**Toy site dumper: product brief**

**What and for whom**
- A push-along toy for children from three years up: an articulated site dumper, with the skip in front and a body that bends in the middle to steer.
- Children want to load it, steer it and tip it. Many toys of this size only roll.

**How it plays**
- It rolls freely, also in a curve, and turns within a 120 mm radius, measured to the middle of its track.
- It keeps the bend that the child sets. By hand, the middle folds up or down by no more than 2°.
- The skip holds at least 15 cm³ of dry sand or beads.
- One finger tips the empty skip with less than 0.5 N. It stays down or tipped by itself.
- When tipped, the surface that the load slides on falls at 35° or more.

**Look and feel**
- An open driver's place with a steering wheel on the right, a bare engine bay beside it, and big tyres. No driver or engine is supplied.
- Solid in the hand: 150 to 200 g.

**Limits**
- Our shared window box has room for 125 x 70 x 65 mm.
- Used indoors, with dry sand and damp hands.
- A child's hand, 50 N on any part, leaves no lasting bend.
- Toy-standard tests: 133 N of compression on the highest point, and a 90 N pull that takes nothing off.

**Volume and making**
- 100,000 a year.
- We are a toy maker with our own assembly hall. Our suppliers cover moulding, sheet metal, woodwork, machining, casting, springs, fasteners, plating, painting, printing and electronics.

## Design

**What the tests do to a toy that bends**

The compression test sets the structure. The highest point is the skip's rear guard, 21.6 mm ahead of the rear axle on a 53 mm wheelbase. Of the 133 N, the front axle takes 133 x 21.6 / 53 = 54 N and the rear 79 N. The load sits on the front half, so the middle joint carries 79 N x 30.5 mm = 2.4 N m of bending. That joint must still turn freely.

The other cases are a 50 N hand on the tipped skip, the steering stops, the steering wheel or a tyre's edge, and the 90 N pull on small parts.

**Short enough to turn, heavy enough to feel solid**

The pivot is 30.5 mm ahead of the rear axle and 22.5 mm behind the front one. At 30° of lock the front axle runs at (30.5 + 22.5 cos 30°) / sin 30° = 100 mm radius. Putting the box's spare 13 mm into the wheelbase would look good, but the radius grows in proportion to about 125 mm, which is too wide. I keep 53 mm.

The body could be moulded in ABS or cast in zinc. At 1.05 against 6.6 g/cm³, the same shapes in ABS weigh a sixth, which leaves the whole toy well under 100 g. Zinc gives 190 g without ballast, and the skip's weight can then hold it in place. Both chassis halves and the skip are zinc with baked enamel.

**A joint that turns but does not fold**

The simple joint is a tongue lying on a round table, with one rivet through both. Under the compression test, the table then levers on the tongue's tip, 5.2 mm from the rivet. The tongue, 11 mm wide and 2.8 mm thick with a 4.2 mm hole, would see 2400 / (6.8 x 2.8² / 6) = 270 MPa. Zinc yields at about 220.

So I close the fork. A 2 mm steel link below the table is riveted to the tongue and held at its tail by a dowel on the rear chassis. The table now pushes up on the tongue's tip with about 140 N, and down on the link with about 216 N, 7.8 mm behind the rivet. The tongue falls to about 80 MPa and the link to about 60, where DC01 bears 140.

The rivet must not clamp the table. A 7.3 mm journal, cast under the tongue, runs through the table's 7.6 mm hole and meets the link. Its length leaves 0.25 mm of axial play, however hard the rivet is set. Over the 13 mm between the two contacts, that is 1.1° of fold.

Friction from a tight rivet would vary with each setting. A bowed spring washer in a pocket under the table presses with about 6 N instead. Two rubbing faces give 2 x 6 x 0.2 x 4.7 = 11 N mm, an estimate to be tested. Buffers on the rear chassis meet the front mud flaps' feet at 30°.

**Wheels at different speeds**

With the wheel centres 51.4 mm apart and a 100 mm radius, the outer wheel travels 1.7 times as far as the inner. Wheels fixed to their axle would skid, so each hub turns on its own, with 0.2 to 0.3 mm of play in the bore.

The axle is 4 mm steel wire, as thick as the pivot rivet. A 50 N hand pushing sideways at a tyre's edge bends it to 50 x 15.5 / 6.28 = 123 MPa; 2.4 mm wire would see 570, and soft C10C yields at about 200. In the compression test, a rear wheel's 39 N, 5.5 mm outside the lug, brings only about 35. The axle's heads sit 2.1 mm inside the hub's face.

The tyres are soft TPE, 31 mm across. Their 12.6 mm bore is stretched onto a 13 mm seat between two flanges, over a cone that opens it.

**A skip that reaches down between the tyres**

A flat-floored box across the full width has to stay above the tyres, at 31 mm. A trough between them goes down to 23.2 mm, with a shallow wing on each side. Filled level with the front lip, trough and wings together hold more than 20 cm³: about 340 mm² x 32 mm below and 280 mm² x 57 mm above.

The pouring face rises forward at 39° and the skip tips 80°, so the face ends 41° below the horizontal. A face at 50° would leave only 30°.

The hinge is at the nose, with the skip's centre of mass behind it at rest and ahead of it when tipped. No latch or spring is needed. With a skip of about 50 g, I estimate 0.16 N at the rear edge.

Two hinge lugs land on a bar at the nose when the skip is tipped. A 50 N hand at 51 mm from the hinge, against a stop at 7.8 mm, puts about 330 N on the 3 mm pin. That is 165 N x 2.2 mm / 2.65 mm³ = 137 MPa. If one lug lands first, it can double.

**A steering wheel that children will pull**

The wheel is a dummy on a PA6 column. A press fit could be pulled off, so the column's spigot is heat-staked in the wheel's boss. A 90 N pull on one side of the rim becomes 90 x (6.1 + 3.7) / 3.7 = 238 N on the spigot: 30 MPa in its 3.2 mm neck, against about 50 at yield. Two 3.6 mm pegs hold the column to the floor and are staked underneath. With 90 N sideways at the rim, they see 90 x 29 / 6 / 20.4 = 21 MPa.

With open spokes, the 1.8 mm rim would yield at about 8 x 50 x 0.57 / 12.8 = 18 N between two of them. So the wheel is filled from boss to rim, 3.3 mm deep at the boss, which costs it its open look. A strip of it as wide as the boss sees 50 x 3.4 / 9.8 = 17 MPa under a child's hand, and 31 under the 90 N pull.

**Shapes that leave the die**

At 100,000 a year, die casting and injection moulding pay for their tools. Most upright faces have 1 to 2° of draft, and side pins core the axle and hinge holes. The tongue has a flat tip for the gate. The skip lies at 45° in its die, so that one core can leave between the guard and the pouring face. Two slides form the hub's tyre seat. A small bare zinc cap surrounds the rivet's tail.

The link and washer are stamped. Rivet, axles and hinge pin are cold-headed from soft C10C wire, so that their second ends can be formed at assembly. No piece comes from a catalogue; wire and strip are stock sizes.

**Putting it together**

1. Push the tyres onto the hubs, and stake the steering wheel to its column.
2. Put the rivet through the tongue and turn the rear chassis over. Stack front chassis, washer, link and cap on it. Roll the rivet's tail and spin the dowel.
3. Stake the column to the floor.
4. Set the skip at the nose, pass the hinge pin through and spin its end.
5. Pass each axle through wheel, chassis and wheel, and spin its end.

**Check against the brief**

- Box: met, 112 x 62 x 55 mm in 125 x 70 x 65.
- Mass: 190 g as drawn, against 150 to 200. But 0.1 mm more on a 1.2 mm wall adds 8% to that wall's weight, so the castings' tolerance has to be settled first.
- Turning radius: met, 100 mm against 120.
- Free rolling: met by the separate hubs, which drag by about 0.2 x 2 / 15.5 = 3% of the weight. Sand in the bores is to be tested, as nothing is sealed.
- Damp hands: not shown. The blackened link and washer can rust, and need a better finish.
- Keeping the bend: to be tested.
- Fold: met, 1.1° from the play against 2°, with 0.2 mm left for tolerance and flex.
- Skip's volume: met, more than 20 cm³ against 15.
- Pouring angle: met, 41° against 35°.
- Tipping force, and staying at both ends: estimated as good, 0.16 N against 0.5, to be tested.
- 50 N hand: the steering wheel and the axles hold. The hinge pin does only if both lugs land together, so their flatness must be set or the pin thickened. The column's post sees 50 x 12 / 15.5 = 39 MPa of its 50 before any twist, so it isn't shown to hold. The thin castings, the steering stops, and the pivot when the nose is forced down, are to be tested.
- 133 N compression: tongue, link and axles hold by the sums above. The corners under the pivot table see more stress than such sums show, so the whole toy is to be tested.
- 90 N pull: missed. The staked joints and the filled steering wheel hold by the sums above, but the stretched tyres can be peeled off. The tyres must be moulded onto the hubs and locked into them, which costs an insert mould; the shape of that lock has to be worked out. The pull is then to be tested on the steering wheel and the tyres. The column's post also sees 90 x 12 / 15.5 = 70 MPa when the rim is pulled level, past its 50, and must be made thicker at its 4.4 mm waist. The toy is not for children under three.

One more trade-off is in the castings. Pivot, deck and column seat are 2.4 to 4.2 mm thick beside walls of 1.2 mm, because they carry the loads. They need watching for porosity.

The model that follows still has the push-on tyres. I won't release it for tooling until they are changed.

design.py (build123d, millimetres) builds the pieces and their assembly, and ends with product, the parts list, where each made piece names the folder of its shop programs. Its other words: bodies: what moves as one, the first standing still; joins: how the copies of a body hold; joints: a tree, each at 0 in the pose drawn; holds_by: the pair that keeps a setting, or hand, or load; flexible: thin and springy; stops: copies that meet at the end of a range; rolls: how it runs on the floor; order: each copy with the way it comes from, and how far; show: about six seconds of the product at work; set: formed after fitting; along: threaded on before the wire is fixed; carries: the load of its use; yearly: how many are made in a year; spec: the ratings, loads, sizes and flows of such a product.

FILE: design.py
"""Die-cast toy site dumper: it rolls, steers at a centre pivot and tips its skip forward."""
from functools import cache
from math import atan2, cos, radians, sin, tan

from build123d import *


# Layout: x runs forward from the rear axle
WHEELBASE, PIVOT_X = 53, 30.5
HINGE_X, HINGE_Z = 60.5, 25.5
STEER, TIP = 30, 80  # degrees of lock each way, and of tipping
WALL, DRAFT, PIN_DRAFT, CORNER, LEAD_IN = 1.2, 2, 1, 0.5, 0.3
FRAME_LOW, FRAME_TOP, FRAME_HALF = 18, 22, 20.2
DRIVER_Y = -12.5

# Wheels
TYRE_D, TYRE_W, TYRE_Y = 31, 8.4, 25.7
CARCASS_D, SHOULDER_D, SIDE_RING_D, SIDE_STEP = 28, 25, 21, 0.7
LUGS, LUG_ROOT, LUG_TAPER, LUG_END, CROWN_FALL = 18, 1.6, 5, 1.1, 0.3
LUG_LINE = [(-2.6, 1), (-0.2, 2.6), (1.1, 4.8)]  # (round the tyre, across it)
HUB_D, HUB_W, FLANGE = 15.2, 7.2, 1.7
SEAT_D, TYRE_BORE, BORE_CHAMFER = 13, 12.6, 0.5  # the tyre is stretched 3% on its seat
CONE_D, CONE_L = 12.2, 2.4  # the inner flange is a cone that enters the tyre's bore and opens it
DISH_D, DISH_DEPTH, WELL_D, WELL_DEPTH = 13, 0.9, 7.5, 3.3
STUDS, STUD_D, STUD_CIRCLE = 8, 1.1, 10.4
HUB_BOSS_D, HUB_CORE_D = 6.4, 9.6
AXLE_D, AXLE_HOLE, AXLE_HEAD_D, HEAD_H, FLOAT = 4, 4.2, 5.4, 1, 0.2
AXLE_Z, AXLE_LUG_W = TYRE_D / 2, 7.2
AXLE_GRIP = 2 * (TYRE_Y + HUB_W / 2 - WELL_DEPTH + FLOAT)

# Rear chassis, with an empty engine bay and pedestal; boxes are (x0, x1, y0, y1)
TAIL_X, RAIL_IN, RAIL_END = -29.8, 18.4, 19.4
WINDOWS = [(-27.7, -17, 13.2, RAIL_IN), (-27.7, -17, 5.7, 11.8), (-27.7, -17, -RAIL_IN, 4.4),
           (-15.5, -10.3, 13.2, RAIL_IN), (-15.5, -5.4, -0.9, 11.8), (-15.5, 2.2, -RAIL_IN, -2.2),
           (-8.9, 10, 13.2, RAIL_IN), (-4, 10, -0.9, RAIL_IN), (11.6, 13.4, 13.2, RAIL_IN), (11.6, 16, -0.9, 11.8)]
GUARD = [(17.3, FRAME_LOW), (17.1, 23.8), (7.2, 32.9)]  # half of a mudguard's side view
GUARD_IN, GUARD_OUT, REAR_HEM, FRONT_HEM = 19, 30, 19.2, 20.3
STEP_FRONT = -16.5
STEP = [(TAIL_X + 0.3, RAIL_IN + 0.1), (STEP_FRONT, RAIL_IN + 0.1), (STEP_FRONT, GUARD_OUT - 0.3), (TAIL_X + 0.3, FRAME_HALF - 0.2)]
STEP_T, CHEQUER, CHEQUER_PITCH, CHEQUER_DEPTH, CHEQUER_DRAFT = 1.4, 1.3, 1.8, 0.4, 20
PEDESTAL_X, PEDESTAL_L, PEDESTAL_W, PEDESTAL_TOP, PEDESTAL_DRAFT = -16.3, 12.2, 9.2, 33.7, 2.5
SLOT_X, SLOT_W = -16.8, 4.2
ENGINE_PLATES = [((-29.6, -27.8, 4.5, 15.3), (-29.4, -28.2, 7, 15), FRAME_TOP, 31),
                 ((11, 14.6, 3.5, 15.3), (12.4, 13.6, 10, 14.5), FRAME_LOW, 32.3)]  # foot, top, from z, to z
STUB_L, STUB_W, STUB_LOW = 2.4, 2.2, 19.8
REAR_LUG_IN = 16.4
BEAM_X, BEAM_FRONT, BEAM_HALF, BEAM_TOP_HALF = 16.2, 20.4, 18, 14.2
BUFFER_YS, BUFFER_H = (17.4, 19.8), 2  # where the buffer meets the flap's foot
TIE = (-12, -10.4, -RAIL_IN - 1, -16)  # a second rib from the pedestal to the rail
FLOOR_POCKETS, FLOOR_LOW = [(4.4, 14.8, -18, -15.5), (4.4, 14.8, -9.5, -2.6)], 20.5  # the column is staked under the rib between them

# Pivot, from the top down: tongue, journal and link are riveted into a closed fork, in which the table turns
RIVET_D, RIVET_HOLE, RIVET_HEAD_D, RIVET_HEAD_H = 4, 4.2, 8.8, 1.8
TAIL_BORE, TAIL_D, TAIL_H = 2.8, 6, 0.6  # the rivet's rolled tail
TONGUE_W, TONGUE_TOP = 11, 24.5
ROOT_R, UNDER_R, TONGUE_TIP = 3, 0.8, PIVOT_X + 5.2  # fillets at the roots of tongue and table, and a flat for the gate
JOURNAL_D, JOURNAL_HOLE = 7.3, 7.6  # cast under the tongue; its length sets the table's play
TABLE_D, TABLE_TOP, TABLE_SEAM, TABLE_LOW, SEAM_STEP = 17.4, 21.7, 20.3, 19.3, 0.2
WASHER_D, WASHER_BORE, WASHER_T, WASHER_H = 12.5, 7.7, 0.2, 0.9  # as fitted
WASHER_FREE = 12  # degrees more of bow when free: it presses with about 6 N
WASHER_BOW = (WASHER_D ** 2 / 4 + (WASHER_H - WASHER_T) ** 2) / (2 * (WASHER_H - WASHER_T))
LINK_W, LINK_T, LINK_TOP = 16, 2, 17.4
COLLAR_D, COLLAR_BORE, COLLAR_PLAY = 15.6, 13, 0.25  # shuts the washer in and limits its squeeze; the play is 0.2 once painted
COLLAR_LOW = LINK_TOP + COLLAR_PLAY
DOWEL_X, DOWEL_D, DOWEL_HOLE, DOWEL_HEAD_D, DOWEL_HEAD_H = 18.2, 3.4, 3.6, 5, 0.9  # spun over under the link's tail
LINK_TAIL = [(-6, LINK_W / 2), (DOWEL_X - PIVOT_X - 5.5, 5.5)]
CAP_D, CAP_T, CAP_BOSS_D, CAP_BOSS_H = 15, 2, 11.4, 1.8
CAP_TOP = LINK_TOP - LINK_T
RIVET_GRIP = TONGUE_TOP - CAP_TOP + CAP_T

# Front chassis: x runs forward from the pivot
FLAP_FOOT, FLAP_TIP, FLAP_T = (1.5, 19.4), (9.7, 29), 1.5
FLAP_IN, FLAP_OUT, APRON_IN = 18.5, 29.3, 13.3
DECK_REAR, DECK_END, NOSE_IN, NOSE_HALF = 2, 11.2, 14.5, 16.5
DECK_WINDOWS = [(7, DECK_END - 1, 6, 11), (7, DECK_END - 1, -11, -6)]
KEEL_X, KEEL_LOW = 4, 15.5  # the rails are deeper from here to the nose bar
REST_W, NOSE_BAR = 2.2, (4.8, 7.8)  # the nose bar is measured from the hinge
EYE_R, PIN_D, PIN_HOLE, PIN_HEAD_D = 2.7, 3, 3.2, 4.4  # the skip's hinge
PIN_GRIP = 2 * (NOSE_HALF + FLOAT)

# Skip: corners of its left half, measured from the hinge
KNEE, BROW = (-46.8, 14.8, 20.1), (-38.9, 17.7, 28.7)
SHOULDER, HEEL, LIP = (-32.2, 30.3, 19), (-32.2, 29.7, 6.7), (18, 30.3, 16.2)
SKIP_WALL, SKIP_R, BEAD_R = 1.2, 1.7, 0.9
RIM = [(18, 30.1, 16.6), (-32.1, 30.1, 19), (-39, 17.5, 28.3)]  # centre line of the bead
TROUGH_HALF, TROUGH_SLOPE, TROUGH_OFF = 18.2, 39, 3.6
TROUGH_LOW, TROUGH_STEP, TROUGH_DRAFT = -2.3, 1, 4
CHUTE = Plane.XY.rotated((0, 180 - TROUGH_SLOPE, 0)).offset(-TROUGH_OFF)  # outside of the pouring face
EAR_OUT, EAR_T = NOSE_IN - 0.1, 2.2

# Steering column and wheel
FOOT, FOOT_W = [(2.4, FRAME_TOP), (15.8, FRAME_TOP), (15.8, 28.3), (5.4, 28.3)], 12
FOOT_WALL = 2.1
POST_REAR, POST_FRONT, POST_W = [(5.7, 38.5), (5.9, 28)], [(15, 28), (11.3, 34.5), (8.9, 42.5)], 4.2
POST_ROOT_W, POST_FLARE = 5.5, 1
WHEEL_X, WHEEL_Z, WHEEL_TILT = 4.7, 47.3, 30
WHEEL_D, WHEEL_RIM = 14, 1.8
WEB_TOP, WEB_KNEE = 0.7, 4.3  # the wheel is filled, and deepest from its boss out to the knee
BOSS_D, BOSS_TOP, BOSS_LOW = 5.4, 0.9, 2.6
POST_HEAD_D, POST_HEAD_T, POST_HEAD_CONE = 7.4, 0.8, 2.2  # the filled wheel stands on all of it
SPIGOT_ROOT, SPIGOT_D, SPIGOT_HEAD_D, SPIGOT_HEAD_H, STAKE_PLAY = 4, 3.2, 4.4, 1.3, 0.1
PEG_XS, PEG_D, PEG_HEAD_D, PEG_HEAD_H = (5.6, 12.8), 3.6, 5.4, 1.4
WHEEL_SEAT = Location((WHEEL_X, 0, WHEEL_Z), (0, -WHEEL_TILT, 0))

ON_FLOOR = (Align.CENTER, Align.CENTER, Align.MIN)


def corners(box):
    x0, x1, y0, y1 = box
    return [(x0, y0), (x1, y0), (x1, y1), (x0, y1)]


def outline(points, radius=0):
    with BuildSketch() as sketch:
        Polygon(*points, align=None)
        if radius:
            fillet(sketch.vertices(), radius)
    return sketch.sketch


def pad(points, z0, z1, radius=0, angle=DRAFT):
    """A plan outline drawn from z0 to z1, up or down, narrowing by the draft angle."""
    with BuildPart() as part:
        with BuildSketch(Plane.XY.offset(z0)):
            add(outline(points, radius))
        extrude(amount=z1 - z0)
        draft(part.faces().filter_by(Plane.XY, reverse=True), Plane((0, 0, z0), z_dir=(0, 0, z1 - z0)), angle)
    return part.part


def cushion(box, top, radius=CORNER, angle=DRAFT):
    """A drafted box that stands on the frame's underside, with its other edges rounded."""
    with BuildPart() as part:
        add(pad(corners(box), FRAME_LOW, top, angle=angle))
        fillet(part.edges().filter_by(lambda e: e.center().Z > FRAME_LOW + 0.5), radius)
    return part.part


def prism(side_view, y0, y1):
    """A side view (x, z) run across from y0 to y1."""
    with BuildPart() as part:
        with BuildSketch(Plane.XZ.offset(-y1)):
            add(side_view)
        extrude(amount=y1 - y0)
    return part.part


def plug(d, z0, z1, x=0, y=0, angle=PIN_DRAFT):
    """An upright round boss or cored hole, d across at z0, narrowing toward z1 by the draft angle."""
    high = abs(z1 - z0)
    return Plane((x, y, z0), z_dir=(0, 0, z1 - z0)) * Cone(d / 2, d / 2 - high * tan(radians(angle)), high, align=ON_FLOOR, mode=Mode.PRIVATE)


def stud_end(d, head_d, head_h, staked):
    """What stands out of a stud's hole, along z: its head, or before staking a chamfered stub of the same volume."""
    with BuildPart() as end:
        if staked:
            Cylinder(head_d / 2, head_h, align=ON_FLOOR)
        else:
            Cylinder(d / 2, head_h * (head_d / d) ** 2, align=ON_FLOOR)
            chamfer(end.edges().sort_by(Axis.Z)[-1], LEAD_IN)
    return end.part


def cross_hole(x, z, d):
    return Location((x, 0, z), (90, 0, 0)) * Cylinder(d / 2, 2 * GUARD_OUT, mode=Mode.PRIVATE)


def leaning(y, z, angle=DRAFT):
    """A side plane through (y, z) that leans outward as it rises; it faces +y."""
    return Plane((0, y, z), z_dir=(0, cos(radians(angle)), -sin(radians(angle))))


def axle_lug(x, y0, top):
    """A U-shaped bearing lug under the left rail."""
    plan = corners((x - AXLE_LUG_W / 2, x + AXLE_LUG_W / 2, y0, FRAME_HALF))
    with BuildPart() as lug:
        add(pad(plan, FRAME_LOW, AXLE_Z - AXLE_LUG_W / 2))
        fillet(lug.edges().group_by(Axis.Z)[0].filter_by(Axis.Y), AXLE_LUG_W / 2 - CORNER)
        add(pad(plan, FRAME_LOW, top))
    return lug.part


@cache
def wheel_arch():
    """The room under the left mudguard."""
    with BuildSketch() as view:
        add(outline([(GUARD[0][0], 0), *GUARD, *((-x, z) for x, z in GUARD[::-1]), (-GUARD[0][0], 0)]))
        offset(amount=-WALL, kind=Kind.INTERSECTION)
        fillet(view.vertices().filter_by(lambda v: v.Y > FRONT_HEM), WALL)
    with BuildPart() as arch:
        add(prism(view.sketch, GUARD_IN, 2 * GUARD_OUT))
        split(bisect_by=leaning(FRAME_HALF, FRAME_LOW))
        fillet(arch.faces().sort_by(Axis.Y)[0].edges().sort_by(Axis.Z)[1:], CORNER)
        end = GUARD[0][0] + 1
        add(prism(outline([(-end, 0), (end, 0), (end, FRONT_HEM), (-end, REAR_HEM)]), GUARD_IN, 2 * GUARD_OUT))
        split(bisect_by=leaning(FRAME_HALF, FRAME_LOW))
    return arch.part


def mudguard():
    with BuildSketch() as view:
        add(outline([*GUARD, *((-x, z) for x, z in GUARD[::-1])]))
        fillet(view.vertices().filter_by(lambda v: v.Y > FRAME_LOW + 1), 1.5 * WALL)
    with BuildPart() as guard:
        add(prism(view.sketch, GUARD_IN - 1, GUARD_OUT))
        split(bisect_by=leaning(GUARD_IN, FRAME_LOW))
        fillet(guard.faces().sort_by(Axis.Y)[0].edges().sort_by(Axis.Z)[1:], 0.7)
        add(wheel_arch(), mode=Mode.SUBTRACT)
    return guard.part


@cache
def chequers():
    """The diamond pockets in the left step."""
    with BuildSketch() as field:
        add(outline(STEP))
        offset(amount=-CORNER, kind=Kind.INTERSECTION)
    with BuildSketch() as grid:
        with Locations(Location(STEP[1], 45)), GridLocations(CHEQUER_PITCH, CHEQUER_PITCH, 14, 14):
            Rectangle(CHEQUER, CHEQUER)
        add(field.sketch, mode=Mode.INTERSECT)
    with BuildPart() as pockets:
        with BuildSketch(Plane.XY.offset(FRAME_TOP)):
            add(grid.faces().filter_by(lambda f: f.area > CHEQUER ** 2 / 3))
        extrude(amount=-CHEQUER_DEPTH, taper=CHEQUER_DRAFT)
    return pockets.part


def pedestal(inset=0):
    """The driver's pedestal, or with an inset the room in it."""
    x, y = PEDESTAL_L / 2 - inset, PEDESTAL_W / 2 - inset
    return cushion((PEDESTAL_X - x, PEDESTAL_X + x, DRIVER_Y - y, DRIVER_Y + y), PEDESTAL_TOP - inset, CORNER if inset else 0.8, PEDESTAL_DRAFT)


@cache
def rear_corings():
    """Rooms that draw downward: under the pedestal, the driver's floor, the tongue, the stub, the steps and the beam."""
    half = TONGUE_W / 2 + ROOT_R + 1
    rooms = [pedestal(WALL), *(cushion(pocket, FLOOR_LOW) for pocket in FLOOR_POCKETS),
             pad(corners((BEAM_FRONT - 0.3, PIVOT_X + 2 * TONGUE_W, -half, half)), FRAME_LOW, TABLE_TOP),
             pad(corners((TAIL_X - 2 * STUB_L, TAIL_X + 0.2, -STUB_W / 2 - 0.2, STUB_W / 2 + 0.2)), FRAME_LOW, STUB_LOW)]
    left = [pad(corners((TAIL_X - 1, 0.3 - GUARD[0][0], FRAME_HALF - 0.3, GUARD_OUT + 1)), FRAME_LOW, FRAME_TOP - STEP_T),
            cushion((BEAM_X + WALL, BEAM_FRONT - WALL, half, BEAM_TOP_HALF - 1), FRAME_TOP)]
    return rooms + left + [room.mirror(Plane.XZ) for room in left]


def tongue():
    """The upper jaw of the pivot, filleted into the beam, with the journal under it."""
    root, half = BEAM_FRONT - 0.2, TONGUE_W / 2
    with BuildPart() as jaw:
        with BuildSketch(Plane.XY.offset(TABLE_TOP)) as plan:
            add(outline(corners((root - WALL, PIVOT_X, -half, half))))
            add(outline(corners((root - WALL, root, -half - ROOT_R - 1, half + ROOT_R + 1))))
            fillet(plan.vertices().sort_by_distance((root, 0, 0))[:2], ROOT_R)
            with Locations((PIVOT_X, 0)):
                Circle(half)
            split(bisect_by=Plane.YZ.offset(TONGUE_TIP), keep=Keep.BOTTOM)
        extrude(amount=TONGUE_TOP - TABLE_TOP, taper=DRAFT)
        with BuildSketch() as cove:
            add(outline(corners((root - WALL, root + UNDER_R, TABLE_TOP - UNDER_R, TABLE_TOP))))
            with Locations((root + UNDER_R, TABLE_TOP - UNDER_R)):
                Circle(UNDER_R, mode=Mode.SUBTRACT)
        add(prism(cove.sketch, -half, half))
        add(plug(JOURNAL_D, TABLE_TOP, LINK_TOP, PIVOT_X))
        chamfer(jaw.edges().sort_by(Axis.Z)[0], LEAD_IN)
        add([plug(RIVET_HOLE, TABLE_TOP, z, PIVOT_X, angle=-PIN_DRAFT) for z in (TONGUE_TOP, LINK_TOP)], mode=Mode.SUBTRACT)
    return jaw.part


@cache
def make_rear_chassis(staked=True):
    with BuildPart() as side:  # what is the same on both sides
        add(mudguard())
        add(pad(STEP, FRAME_TOP - STEP_T, FRAME_TOP))
        add(wheel_arch(), mode=Mode.SUBTRACT)
        add(axle_lug(0, REAR_LUG_IN, FRAME_TOP - 0.4))
        # steering buffer: the foot of the front mud flap lies flat on it at full lock
        face = [tuple((Location((PIVOT_X, 0), STEER) * Pos(FLAP_FOOT[0], y)).position)[:2] for y in BUFFER_YS]
        add(pad([(BEAM_FRONT - 1, face[0][1] - 1), *face, (BEAM_FRONT - 1, face[1][1])], FRAME_LOW, FRAME_LOW + BUFFER_H))
    with BuildPart() as chassis:
        add(pad(corners((TAIL_X, RAIL_END, -FRAME_HALF, FRAME_HALF)), FRAME_LOW, FRAME_TOP, CORNER))
        for window in WINDOWS:
            add(pad(corners(window), FRAME_TOP, FRAME_LOW, CORNER), mode=Mode.SUBTRACT)
        add([side.part, side.part.mirror(Plane.XZ)])
        add([chequers(), chequers().mirror(Plane.XZ)], mode=Mode.SUBTRACT)
        # front beam with sloping ends
        with BuildPart() as beam:
            add(pad(corners((BEAM_X, BEAM_FRONT, -BEAM_HALF, BEAM_HALF)), FRAME_LOW, TONGUE_TOP))
            chamfer(beam.edges().group_by(Axis.Z)[-1].filter_by(Axis.X), BEAM_HALF - BEAM_TOP_HALF)
        # the two plates at the ends of the engine bay
        for foot, top, z0, z1 in ENGINE_PLATES:
            with BuildPart() as plate:
                for box, z in ((foot, z0), (top, z1)):
                    with BuildSketch(Plane.XY.offset(z)):
                        add(outline(corners(box)))
                loft(ruled=True)
                fillet(plate.edges().group_by(Axis.Z)[-1].filter_by(Axis.X), 1)
        # tow stub
        add(pad(corners((TAIL_X - STUB_L, TAIL_X + 1, -STUB_W / 2, STUB_W / 2)), STUB_LOW, FRAME_TOP, 0.9))
        # hollow pedestal with its slot
        add([pedestal(), pad(corners(TIE), FRAME_LOW, FRAME_TOP)])
        add(rear_corings(), mode=Mode.SUBTRACT)
        slot = (SLOT_X, PEDESTAL_X + PEDESTAL_L, DRIVER_Y - SLOT_W / 2, DRIVER_Y + SLOT_W / 2)
        add(pad(corners(slot), PEDESTAL_TOP, PEDESTAL_TOP - WALL - 0.6, CORNER), mode=Mode.SUBTRACT)
        # pivot tongue; under the beam a pad, level with the journal's end, and a dowel for the link's tail
        add([tongue(), pad(corners((BEAM_X, BEAM_FRONT - 0.3, -TONGUE_W / 2, TONGUE_W / 2)), FRAME_LOW, LINK_TOP, CORNER)])
        add(plug(DOWEL_D, CAP_TOP, LINK_TOP, DOWEL_X, angle=-PIN_DRAFT))
        with Locations(Location((DOWEL_X, 0, CAP_TOP), (180, 0, 0))):
            add(stud_end(DOWEL_D, DOWEL_HEAD_D, DOWEL_HEAD_H, staked))
        # holes for the column's pegs and the axle
        add([plug(PEG_D + STAKE_PLAY, FRAME_LOW, FRAME_TOP, x, DRIVER_Y, -PIN_DRAFT) for x in PEG_XS], mode=Mode.SUBTRACT)
        add(cross_hole(0, AXLE_Z, AXLE_HOLE), mode=Mode.SUBTRACT)
    return chassis.part


def flap_underside():
    """Foot and tip of a mud flap's lower face, in side view."""
    (x0, z0), (x1, z1) = FLAP_FOOT, FLAP_TIP
    rise = atan2(z1 - z0, x1 - x0)
    x, z = x1 + FLAP_T * sin(rise), z1 - FLAP_T * cos(rise)
    return (x - (z - FRAME_LOW) / tan(rise), FRAME_LOW), (x, z)


@cache
def flap_room():
    """The room under the left mud flap."""
    foot, tip = flap_underside()
    with BuildPart() as room:
        add(prism(outline([foot, (DECK_END + WALL, FRAME_LOW), tip]), GUARD_IN, 2 * FLAP_OUT))
        split(bisect_by=leaning(FRAME_HALF, FRAME_LOW))
    return room.part


@cache
def table_corings():
    """The rooms under the pivot table's rim and for the spring washer."""
    rim = pad(corners((-TABLE_D, DECK_REAR + 0.2, CORNER - APRON_IN, APRON_IN - CORNER)), FRAME_LOW, TABLE_LOW)
    with BuildPart() as rooms:
        add(rim)
        add(plug(COLLAR_D, TABLE_LOW, COLLAR_LOW, angle=DRAFT), mode=Mode.SUBTRACT)
        add(plug(COLLAR_BORE, LINK_TOP + WASHER_H, COLLAR_LOW, angle=-DRAFT))
    return rooms.part


def table_band(d, z0, z1):
    """A layer of the pivot table, filleted into the deck."""
    with BuildPart() as band:
        with BuildSketch(Plane.XY.offset(z0)) as plan:
            Circle(d / 2)
            add(outline(corners((DECK_REAR + 0.3, d / 2 + WALL, -APRON_IN, APRON_IN))))
            fillet(plan.vertices().filter_by(lambda v: WALL < abs(v.Y) < d / 2), ROOT_R)
        extrude(amount=z1 - z0, taper=DRAFT)
    return band.part

@cache
def make_front_chassis():
    axle, hinge, rest = WHEELBASE - PIVOT_X, HINGE_X - PIVOT_X, DECK_END + REST_W
    bar0, bar1 = (hinge + x for x in NOSE_BAR)
    with BuildPart() as flap:  # on its gusset and apron
        add(prism(outline([(FLAP_FOOT[0], FRAME_LOW), (DECK_END, FRAME_LOW), flap_underside()[1], FLAP_TIP, FLAP_FOOT]), APRON_IN, FLAP_OUT))
        add(flap_room(), mode=Mode.SUBTRACT)
        add(pad(corners((-1, rest, 0, FLAP_IN)), FLAP_TIP[1], TABLE_TOP), mode=Mode.SUBTRACT)
    with BuildPart() as lug:  # carries the hinge pin
        with BuildSketch(Plane.XZ.offset(-NOSE_HALF)):
            with Locations((hinge, HINGE_Z)):
                Circle(EYE_R)
            add(outline(corners((hinge - 2 * EYE_R, hinge + EYE_R + 0.3, TABLE_TOP, TABLE_TOP + 0.2))))
            make_hull()
        extrude(amount=NOSE_HALF - NOSE_IN)
        split(bisect_by=leaning(NOSE_HALF, TABLE_TOP, -1), keep=Keep.BOTTOM)
        split(bisect_by=leaning(NOSE_IN, TABLE_TOP, 1))
    with BuildPart() as chassis:
        # pivot table with a seam round its rim, and a collar underneath round the spring washer
        add([table_band(TABLE_D, TABLE_LOW, TABLE_SEAM), table_band(TABLE_D - 2 * SEAM_STEP, TABLE_SEAM, TABLE_TOP),
             plug(COLLAR_D, TABLE_LOW, COLLAR_LOW, angle=DRAFT)])
        # deck and rails
        add(pad(corners((DECK_REAR, DECK_END, -APRON_IN - CORNER, APRON_IN + CORNER)), FRAME_LOW, TABLE_TOP))
        add(pad(corners((DECK_END - WALL, bar1 + 0.2, -NOSE_HALF - 0.2, NOSE_HALF + 0.2)), FRAME_LOW, TABLE_TOP, CORNER))
        for window in [(rest + 0.1, bar0 - 0.1, 0.1 - NOSE_IN, NOSE_IN - 0.1), *DECK_WINDOWS]:
            add(pad(corners(window), TABLE_TOP, FRAME_LOW, CORNER), mode=Mode.SUBTRACT)
        keel = pad(corners((KEEL_X, bar0, NOSE_IN, NOSE_HALF + 0.2)), FRAME_LOW, KEEL_LOW, CORNER)
        for piece in (flap.part, lug.part, keel, axle_lug(axle, NOSE_IN, FRAME_LOW + 1)):
            add([piece, piece.mirror(Plane.XZ)])
        # the bars on which the skip lies at rest and when tipped
        add(pad(corners((DECK_END + 0.1, rest, -NOSE_IN, NOSE_IN)), TABLE_TOP, HINGE_Z + TROUGH_LOW, CORNER))
        add(pad(corners((bar0, bar1, -NOSE_IN - 1, NOSE_IN + 1)), TABLE_TOP, HINGE_Z - EYE_R, CORNER))
        # the rooms under the table, and the holes
        add([table_corings(), plug(JOURNAL_HOLE, TABLE_TOP, COLLAR_LOW)], mode=Mode.SUBTRACT)
        add([cross_hole(axle, AXLE_Z, AXLE_HOLE), cross_hole(hinge, HINGE_Z, PIN_HOLE)], mode=Mode.SUBTRACT)
    return chassis.part


def facet(a, b, c):
    """The plane through three corners; it faces the side from which they run anticlockwise."""
    a, b, c = Vector(a), Vector(b), Vector(c)
    return Plane(a, z_dir=(b - a).cross(c - a))


def right(point):
    return (point[0], -point[1], point[2])


@cache
def hopper(inset):
    """The skip's wide tray and deep trough, with rounded edges: its outside, or with an inset the room in it."""
    back, floor = facet(KNEE, HEEL, right(HEEL)), facet(HEEL, LIP, right(LIP))
    tray = [back, floor, facet(KNEE, right(BROW), BROW), facet(KNEE, BROW, SHOULDER), facet(KNEE, SHOULDER, HEEL), facet(HEEL, SHOULDER, LIP)]
    trough = [back.offset(-TROUGH_STEP), Plane(floor.origin, z_dir=-floor.z_dir).offset(3 * SKIP_R), CHUTE,
              Plane((0, 0, TROUGH_LOW), z_dir=(0, 0, -1)), leaning(TROUGH_HALF, LIP[2], TROUGH_DRAFT)]
    with BuildPart() as whole:
        for planes in (tray, trough):
            with BuildPart():
                Box(120, 80, 80)
                for plane in planes:
                    split(bisect_by=plane.offset(-SKIP_R), keep=Keep.BOTTOM)
                split(bisect_by=Plane.XZ, keep=Keep.BOTTOM)
                mirror(about=Plane.XZ)
                offset(amount=SKIP_R - inset)
        fillet(whole.edges(Select.NEW), 0.8 if inset else CORNER)
    return whole.part


def over_rim(lift=0, lip_fall=1):
    """All that lies above the centre line of the skip's rim; ahead of the lip it falls at the slope lip_fall."""
    line = [(x, z + lift) for x, _, z in RIM]
    (x0, z0), (x1, z1), far = line[0], line[-1], 70
    return prism(outline([*line, (x1 - far, z1 + far), (x0 + 2 * far, z1 + far), (x0 + 2 * far, z0 - far), (x0 + far / lip_fall, z0 - far)][::-1]), -far, far)


def ear():
    """The skip's left hinge lug; its front edge lands on the nose bar when the skip is tipped."""
    root = CHUTE.offset(-SKIP_WALL / 2)
    with BuildPart() as lug:
        with BuildSketch(Plane.XZ.offset(-EAR_OUT)):
            Circle(EYE_R)
            for angle in (TIP, 170):
                Rectangle(4 * EYE_R, 2 * EYE_R, rotation=angle, align=(Align.MIN, Align.CENTER))
        extrude(amount=EAR_T)
        split(bisect_by=root)
        draft(lug.faces().filter_by(Plane.XZ), root, DRAFT)
    return lug.part


@cache
def make_skip():
    with BuildPart() as skip:
        add(hopper(0))
        add([ear(), ear().mirror(Plane.XZ)])
        add(hopper(SKIP_WALL), mode=Mode.SUBTRACT)
        add(over_rim(0.85 * BEAD_R, lip_fall=20), mode=Mode.SUBTRACT)
        with BuildLine() as rim:
            FilletPolyline(*RIM, *map(right, RIM[::-1]), radius=1.2, close=True)
        with BuildSketch(Plane(rim.line.edges()[0] @ 0, z_dir=rim.line.edges()[0] % 0)):
            Circle(BEAD_R)
        sweep(path=rim.wire())
        add(cross_hole(0, 0, PIN_HOLE), mode=Mode.SUBTRACT)
    return skip.part


@cache
def make_tyre():
    half, step, crown = TYRE_W / 2, TYRE_W / 2 - SIDE_STEP, TYRE_D / 2
    with BuildPart() as envelope:  # what the tops and ends of the lugs lie on
        with BuildSketch(Plane.XZ):
            with BuildLine():
                top = TangentArc((crown, 0), (crown - CROWN_FALL, half - LUG_END), tangent=(0, 1))
                Polyline(top @ 1, (SIDE_RING_D / 2, half + 0.3), (SIDE_RING_D / 2, 0), top @ 0)
            make_face()
        revolve(axis=Axis.Z)
    with BuildPart() as lug:  # one curved bar of the chevron tread
        with BuildSketch(Plane.YZ.offset(SHOULDER_D / 2 - 0.5)):
            with BuildLine():
                bar = ThreePointArc(*LUG_LINE)
            SlotArc(bar, LUG_ROOT)
        extrude(amount=crown - SHOULDER_D / 2 + 1, taper=LUG_TAPER)
        add(envelope.part.rotate(Axis.Z, 180), mode=Mode.INTERSECT)
    with BuildPart() as tyre:
        with BuildSketch(Plane.XZ) as section:
            with BuildLine():
                Polyline((TYRE_BORE / 2, 0), (TYRE_BORE / 2, HUB_W / 2 - FLANGE), (HUB_D / 2, HUB_W / 2 - FLANGE), (HUB_D / 2, step),
                         (SIDE_RING_D / 2, step), (SIDE_RING_D / 2 + 0.2, half), (SHOULDER_D / 2, half))
                mirror(about=Plane.XZ)
                Spline((SHOULDER_D / 2, half), (CARCASS_D / 2, 0), (SHOULDER_D / 2, -half))
            make_face()
            chamfer(section.vertices().group_by(Axis.X)[0].filter_by(lambda v: abs(v.Y) > BORE_CHAMFER), BORE_CHAMFER)
        revolve(axis=Axis.Z)
        with PolarLocations(0, LUGS):
            add([lug.part, lug.part.mirror(Plane.XY).rotate(Axis.Z, 180 / LUGS)])
    return tyre.part


@cache
def make_hub():
    face, lean = HUB_W / 2, 0.1
    floor, boss, cone = face - WELL_DEPTH, FRAME_HALF + FLOAT - TYRE_Y, FLANGE - face - CORNER
    with BuildPart() as hub:
        with BuildSketch(Plane.XZ) as section:
            add(outline([(AXLE_HOLE / 2 + lean / 2, boss), (HUB_BOSS_D / 2, boss), (HUB_BOSS_D / 2 + 2 * lean, floor - FLANGE), (HUB_CORE_D / 2 - lean, floor - FLANGE),
                         (HUB_CORE_D / 2 + lean, cone - CONE_L), (CONE_D / 2, cone - CONE_L), (HUB_D / 2, cone),
                         (HUB_D / 2, FLANGE - face - lean), (SEAT_D / 2, FLANGE - face),
                         (SEAT_D / 2, face - FLANGE), (HUB_D / 2, face - FLANGE + lean), (HUB_D / 2 - lean / 2, face), (DISH_D / 2 + lean, face),
                         (DISH_D / 2 - lean, face - DISH_DEPTH), (WELL_D / 2 + lean, face - DISH_DEPTH), (WELL_D / 2 - lean, floor), (AXLE_HOLE / 2, floor)]))
            fillet(section.vertices().filter_by(lambda v: AXLE_HOLE / 2 + lean < v.X < SEAT_D / 2 - 2 * lean or v.Y > face - DISH_DEPTH - lean), 0.4)
        revolve(axis=Axis.Z)
        with Locations((0, 0, face - DISH_DEPTH - 0.1)), PolarLocations(STUD_CIRCLE / 2, STUDS, 10):
            Sphere(STUD_D / 2)
    return hub.part


def headed_pin(d, grip, head_d, tail=None):
    """A wire along z with a head at each end; with a pointed tail, as it is before the lower head is spun."""
    with BuildPart() as pin:
        with BuildSketch(Plane.XZ) as head:
            add(outline(corners((0, head_d / 2, grip / 2, grip / 2 + HEAD_H))))
            fillet(head.vertices().group_by(Axis.Y)[-1].sort_by(Axis.X)[-1], 0.6 * HEAD_H)
        revolve(axis=Axis.Z)
        if tail is None:
            mirror(about=Plane.XY)
        with Locations((0, 0, -grip / 2 - (tail or 0))):
            Cylinder(d / 2, grip + (tail or 0), align=ON_FLOOR)
        if tail:
            chamfer(pin.edges().sort_by(Axis.Z)[0], LEAD_IN)
    return pin.part


def make_axle(tail=None):
    return headed_pin(AXLE_D, AXLE_GRIP, AXLE_HEAD_D, tail)


def make_hinge_pin(tail=None):
    return headed_pin(PIN_D, PIN_GRIP, PIN_HEAD_D, tail)


def make_pivot_rivet(tail=None):
    """It clamps link and cap against the journal's end, so the table stays free. With a pointed tail, as it is before that is rolled over."""
    r, bore, end = RIVET_D / 2, TAIL_BORE / 2, -RIVET_GRIP
    foot = ([(r, end - tail + LEAD_IN), (r - LEAD_IN / 2, end - tail), (bore, end - tail)] if tail else
            [(r, end), (TAIL_D / 2, end), (TAIL_D / 2, end - TAIL_H), (bore, end - TAIL_H)])
    with BuildPart() as rivet:
        with BuildSketch(Plane.XZ):
            with BuildLine():
                Polyline((RIVET_HEAD_D / 2, 0.4), (RIVET_HEAD_D / 2, 0), (r, 0), *foot, (bore, end + 1), (0, end + 1.5), (0, RIVET_HEAD_H))
                TangentArc((0, RIVET_HEAD_H), (RIVET_HEAD_D / 2, 0.4), tangent=(1, 0))
            make_face()
        revolve(axis=Axis.Z)
    return rivet.part


def make_pivot_link():
    with BuildPart() as link:
        with BuildSketch() as plan:
            Circle(LINK_W / 2)
            add(outline([(0, LINK_W / 2), *LINK_TAIL, *((x, -y) for x, y in LINK_TAIL[::-1]), (0, -LINK_W / 2)]))
            fillet(plan.vertices().filter_by(lambda v: v.X < -1), LINK_T)
            Circle(RIVET_HOLE / 2, mode=Mode.SUBTRACT)
            with Locations((DOWEL_X - PIVOT_X, 0)):
                Circle(DOWEL_HOLE / 2, mode=Mode.SUBTRACT)
        extrude(amount=LINK_T)
    return link.part


def make_pivot_cap():
    low, lean = -CAP_T - CAP_BOSS_H, 0.1
    with BuildPart() as cap:
        with BuildSketch(Plane.XZ) as section:
            add(outline([(RIVET_HOLE / 2, 0), (RIVET_HOLE / 2 + lean / 2, -CAP_T), (CAP_BOSS_D / 2 - WALL - lean, -CAP_T), (CAP_BOSS_D / 2 - WALL, low),
                         (CAP_BOSS_D / 2, low), (CAP_BOSS_D / 2 + lean, -CAP_T), (CAP_D / 2 - lean, -CAP_T), (CAP_D / 2, 0)]))
            fillet(section.vertices().filter_by(lambda v: v.X > TAIL_D / 2 and v.Y < -lean), 0.4)
        revolve(axis=Axis.Z)
    return cap.part


def make_spring_washer():
    with BuildPart() as washer:
        with Locations(Location((0, 0, WASHER_BOW + WASHER_T), (90, 0, 0))):
            Cylinder(WASHER_BOW + WASHER_T, 2 * WASHER_D)
            Cylinder(WASHER_BOW, 2 * WASHER_D, mode=Mode.SUBTRACT)
        Cylinder(WASHER_D / 2, 4 * WASHER_H, rotation=(0, 0, 45), mode=Mode.INTERSECT)
        Hole(WASHER_BORE / 2)
    return washer.part


def foot_room():
    """The coring in the column's foot, open toward the engine bay."""
    with BuildPart() as room:
        with BuildSketch(Plane.XZ.offset(-FOOT_W / 2)) as view:
            add(outline(FOOT))
            offset(amount=-FOOT_WALL, kind=Kind.INTERSECTION)
            fillet(view.vertices(), CORNER)
        extrude(amount=FOOT_W - FOOT_WALL, taper=0.5)
    return room.part


def make_steering_column(staked=True):
    head, under, shoulder = POST_HEAD_D / 2, -BOSS_LOW - POST_HEAD_T, BOSS_TOP - SPIGOT_HEAD_H
    top = [(WHEEL_SEAT * Pos(x, 0, under + 0.2)).position for x in (head - 1, 1 - head)]  # the post ends inside its head
    with BuildPart() as post:
        with BuildSketch(Plane.XZ) as view:
            add(outline([*POST_FRONT, *((p.X, p.Z) for p in top), *POST_REAR]))
            fillet([view.vertices().sort_by_distance((*bend, 0))[0] for bend in (POST_FRONT[1], POST_REAR[0])], 15)
        extrude(amount=POST_ROOT_W / 2 + POST_FLARE, both=True, taper=1)
        with BuildSketch(Plane.YZ):  # the room at each side of it
            root = FOOT[2][1] - 0.1
            add(outline([(POST_ROOT_W / 2, root), (FOOT_W, root), (FOOT_W, WHEEL_Z), (POST_W / 2, WHEEL_Z)], POST_FLARE))
            mirror(about=Plane.YZ)
        extrude(amount=FOOT[2][0], mode=Mode.SUBTRACT)
    with BuildPart() as column:
        with BuildSketch(Plane.XZ) as view:
            add(outline(FOOT))
            fillet(view.vertices().group_by(Axis.Y)[-1], 0.8)
        extrude(amount=FOOT_W / 2, both=True, taper=0.5)
        add(post.part)
        add(foot_room(), mode=Mode.SUBTRACT)
        # round head, with a tapered spigot that is staked flush in the wheel's boss
        with BuildPart(mode=Mode.PRIVATE) as seat:
            with BuildSketch(Plane.XZ) as section:
                add(outline([(0, under - POST_HEAD_CONE), (head / 2, under - POST_HEAD_CONE), (head, under), (head, -BOSS_LOW),
                             (SPIGOT_ROOT / 2, -BOSS_LOW), (SPIGOT_D / 2, shoulder), (0, shoulder)]))
                fillet(section.vertices().sort_by_distance((SPIGOT_ROOT / 2, -BOSS_LOW, 0))[0], LEAD_IN)
            revolve(axis=Axis.Z)
            with Locations((0, 0, shoulder)):
                add(stud_end(SPIGOT_D, SPIGOT_HEAD_D, SPIGOT_HEAD_H, staked))
        add(WHEEL_SEAT * seat.part)
        # two pegs through the floor, staked on its open underside
        with Locations(*(Location((x, 0, FRAME_LOW), (180, 0, 0)) for x in PEG_XS)):
            Cylinder(PEG_D / 2, FRAME_TOP - FRAME_LOW + 1, align=(Align.CENTER, Align.CENTER, Align.MAX))
            add(stud_end(PEG_D, PEG_HEAD_D, PEG_HEAD_H, staked))
    return column.part


def make_steering_wheel():
    ring, shoulder = (WHEEL_D - WHEEL_RIM) / 2, BOSS_TOP - SPIGOT_HEAD_H
    with BuildPart() as wheel:
        with BuildSketch(Plane.XZ) as section:  # boss, a web that deepens from the rim to the boss, and rim
            mouth = ((SPIGOT_ROOT + STAKE_PLAY) / 2, -BOSS_LOW)
            add(outline([mouth, (WEB_KNEE, -BOSS_LOW), (ring, -WEB_TOP), (ring, WEB_TOP), (BOSS_D / 2 + 0.1, WEB_TOP), (BOSS_D / 2, BOSS_TOP),
                         ((SPIGOT_HEAD_D + STAKE_PLAY) / 2, BOSS_TOP), (SPIGOT_HEAD_D / 2, shoulder), ((SPIGOT_D + STAKE_PLAY) / 2, shoulder)]))
            fillet(section.vertices().sort_by_distance((*mouth, 0))[0], LEAD_IN)
            with Locations((ring, 0)):
                Circle(WHEEL_RIM / 2)
        revolve(axis=Axis.Z)
    return wheel.part


WHEELS = [(x, side * TYRE_Y, AXLE_Z) for x in (0, WHEELBASE) for side in (-1, 1)]

if __name__ == "__main__":
    across = (90, 0, 0)
    assembly = Compound(children=[
        Location() * make_rear_chassis(),  # Rear chassis-1
        Location((PIVOT_X, 0, 0)) * make_front_chassis(),  # Front chassis-1
        Location((HINGE_X, 0, HINGE_Z)) * make_skip(),  # Skip-1
        Location((HINGE_X, 0, HINGE_Z), across) * make_hinge_pin(),  # Hinge pin-1
        Location((PIVOT_X, 0, TONGUE_TOP)) * make_pivot_rivet(),  # Pivot rivet-1
        Location((PIVOT_X, 0, LINK_TOP + WASHER_H), (180, 0, 0)) * make_spring_washer(),  # Spring washer-1
        Location((PIVOT_X, 0, CAP_TOP)) * make_pivot_link(),  # Pivot link-1
        Location((PIVOT_X, 0, CAP_TOP)) * make_pivot_cap(),  # Pivot cap-1
        Location((0, DRIVER_Y, 0)) * make_steering_column(),  # Steering column-1
        Location((0, DRIVER_Y, 0)) * WHEEL_SEAT * make_steering_wheel(),  # Steering wheel-1
        *[Location((x, 0, AXLE_Z), across) * make_axle() for x in (0, WHEELBASE)],  # Axle
        *[Location(at, (90 if at[1] < 0 else -90, 0, 0)) * make_hub() for at in WHEELS],  # Hub
        *[Location(at, across) * make_tyre() for at in WHEELS],  # Tyre
    ])

YELLOW, STEEL = "#eeb011 paint", "cold-heading steel C10C"
HAND, PULL, PRESS = 50, 90, 133  # N: a child's hand, the pull that must not tear a small part off, and the toy standards' compression test
WHEEL_AXIS = [-sin(radians(WHEEL_TILT)), 0, cos(radians(WHEEL_TILT))]
WHEEL_NAMES = ["rear right wheel", "rear left wheel", "front right wheel", "front left wheel"]
product = {
    "name": "Toy site dumper",
    "yearly": 100000,
    "pieces": {
        "Rear chassis": {"folder": "rear_chassis", "material": "zinc", "finish": YELLOW, "set": True},
        "Front chassis": {"folder": "front_chassis", "material": "zinc", "finish": YELLOW},
        "Skip": {"folder": "skip", "material": "zinc", "finish": "#e0482a paint"},
        "Hinge pin": {"folder": "hinge_pin", "material": STEEL, "finish": "zinc steel", "set": True},
        "Pivot rivet": {"folder": "pivot_rivet", "material": STEEL, "finish": "nickel", "set": True},
        "Spring washer": {"folder": "spring_washer", "material": "spring steel", "finish": "blackened steel", "flexible": True},
        "Pivot link": {"folder": "pivot_link", "material": "steel DC01", "finish": "blackened steel"},
        "Pivot cap": {"folder": "pivot_cap", "material": "zinc", "finish": "zinc"},
        "Steering column": {"folder": "steering_column", "material": "PA6", "finish": "black plastic", "set": True},
        "Steering wheel": {"folder": "steering_wheel", "material": "PA6", "finish": "black plastic"},
        "Axle": {"folder": "axle", "material": STEEL, "finish": "zinc steel", "set": True},
        "Hub": {"folder": "hub", "material": "zinc", "finish": "zinc"},
        "Tyre": {"folder": "tyre", "material": "TPE", "finish": "black rubber"},
    },
    "bodies": {  # the axles and the hinge pin are free to turn in their lugs as well
        "rear": ["Rear chassis-1"],
        "front": ["Front chassis-1", "Hinge pin-1", "Axle-2"],
        "skip": ["Skip-1"],
        **{name: [f"Hub-{n}", f"Tyre-{n}"] for n, name in enumerate(WHEEL_NAMES, 1)},
    },
    "joins": [
        ["Pivot rivet-1", "Pivot cap-1", "stake"],
        ["Pivot rivet-1", "Pivot link-1", "stake"],
        ["Rear chassis-1", "Pivot link-1", "stake"],
        ["Steering column-1", "Rear chassis-1", "stake"],
        ["Steering column-1", "Steering wheel-1", "stake"],
        *([f"Tyre-{n}", f"Hub-{n}", "snap"] for n in range(1, 5)),  # stretched over the coned flange into the hub's groove
    ],
    "joints": [
        {"name": "steer", "type": "hinge", "on": "rear", "moves": "front", "at": [PIVOT_X, 0, TABLE_TOP], "axis": [0, 0, 1], "range": [-STEER, STEER],
         "holds_by": ["Spring washer-1", "Front chassis-1"]},
        {"name": "tip", "type": "hinge", "on": "front", "moves": "skip", "at": [HINGE_X, 0, HINGE_Z], "axis": [0, 1, 0], "range": [0, TIP]},
        *({"name": name, "type": "hinge", "on": name.split()[0], "moves": name, "at": at, "axis": [0, 1, 0]} for name, at in zip(WHEEL_NAMES, WHEELS)),
    ],
    "stops": [
        *({"joint": "steer", "at": at, "between": ["Front chassis-1", "Rear chassis-1"]} for at in (-STEER, STEER)),
        *({"joint": "tip", "at": at, "between": ["Skip-1", "Front chassis-1"]} for at in (0, TIP)),
    ],

    "rolls": {"along": [1, 0, 0], "wheels": [[name, f"Tyre-{n}"] for n, name in enumerate(WHEEL_NAMES, 1)]},

    "order": [
        *({"group": name, "steps": [{"put": [f"Hub-{n}"]}, {"put": [f"Tyre-{n}"], "from": [0, -at[1] / TYRE_Y, 0], "travel": 15}]}
          for n, (name, at) in enumerate(zip(WHEEL_NAMES, WHEELS), 1)),
        {"group": "column", "steps": [{"put": ["Steering column-1"]}, {"put": ["Steering wheel-1"], "from": WHEEL_AXIS, "travel": 15}]},
        {"put": ["Rear chassis-1"]},
        {"put": ["Pivot rivet-1"], "from": [0, 0, 1], "travel": 25},  # the chassis then lies upside down: rivet and journal pilot the stack
        *({"put": [copy], "from": [0, 0, -1], "travel": 20} for copy in ("Front chassis-1", "Spring washer-1", "Pivot link-1", "Pivot cap-1")),
        {"put": ["@column"], "from": [0, 0, 1], "travel": 20},
        {"put": ["Skip-1"], "from": [1, 0, 2], "travel": 40},
        {"put": ["Hinge pin-1"], "from": [0, -1, 0], "travel": 55},
        *({"put": ["@" + name], "from": [0, at[1] / TYRE_Y, 0], "travel": 20} for name, at in zip(WHEEL_NAMES, WHEELS)),
        {"put": ["Axle-1", "Axle-2"], "from": [0, -1, 0], "travel": 65},
    ],
    "show": [
        {"move": {"roll": 60}, "seconds": 1.3},
        {"move": {"steer": STEER}, "seconds": 0.7},
        {"move": {"steer": -STEER}, "seconds": 1},
        {"move": {"steer": 0}, "seconds": 0.6},
        {"move": {"tip": TIP}, "seconds": 1.4},
        {"move": {"tip": 0}, "seconds": 1},
    ],
    "carries": [{"on": ["Skip-1"], "newtons": HAND}],
    "spec": {"size": [112, 62, 55], "grams": 190,
             "loads": [{"joint": "tip", "newtons": HAND}, {"joint": "steer", "newtons": HAND},
                       {"on": "Skip-1", "newtons": PRESS, "way": [0, 0, -1], "at": [HINGE_X + BROW[0], 0, HINGE_Z + BROW[2]]},
                       {"on": "Steering column-1", "newtons": PULL, "way": [0, 0, 1]},
                       {"on": "Steering wheel-1", "newtons": PULL, "way": WHEEL_AXIS},
                       {"on": "Steering wheel-1", "newtons": HAND, "way": [0, -1, 0]}]},
}
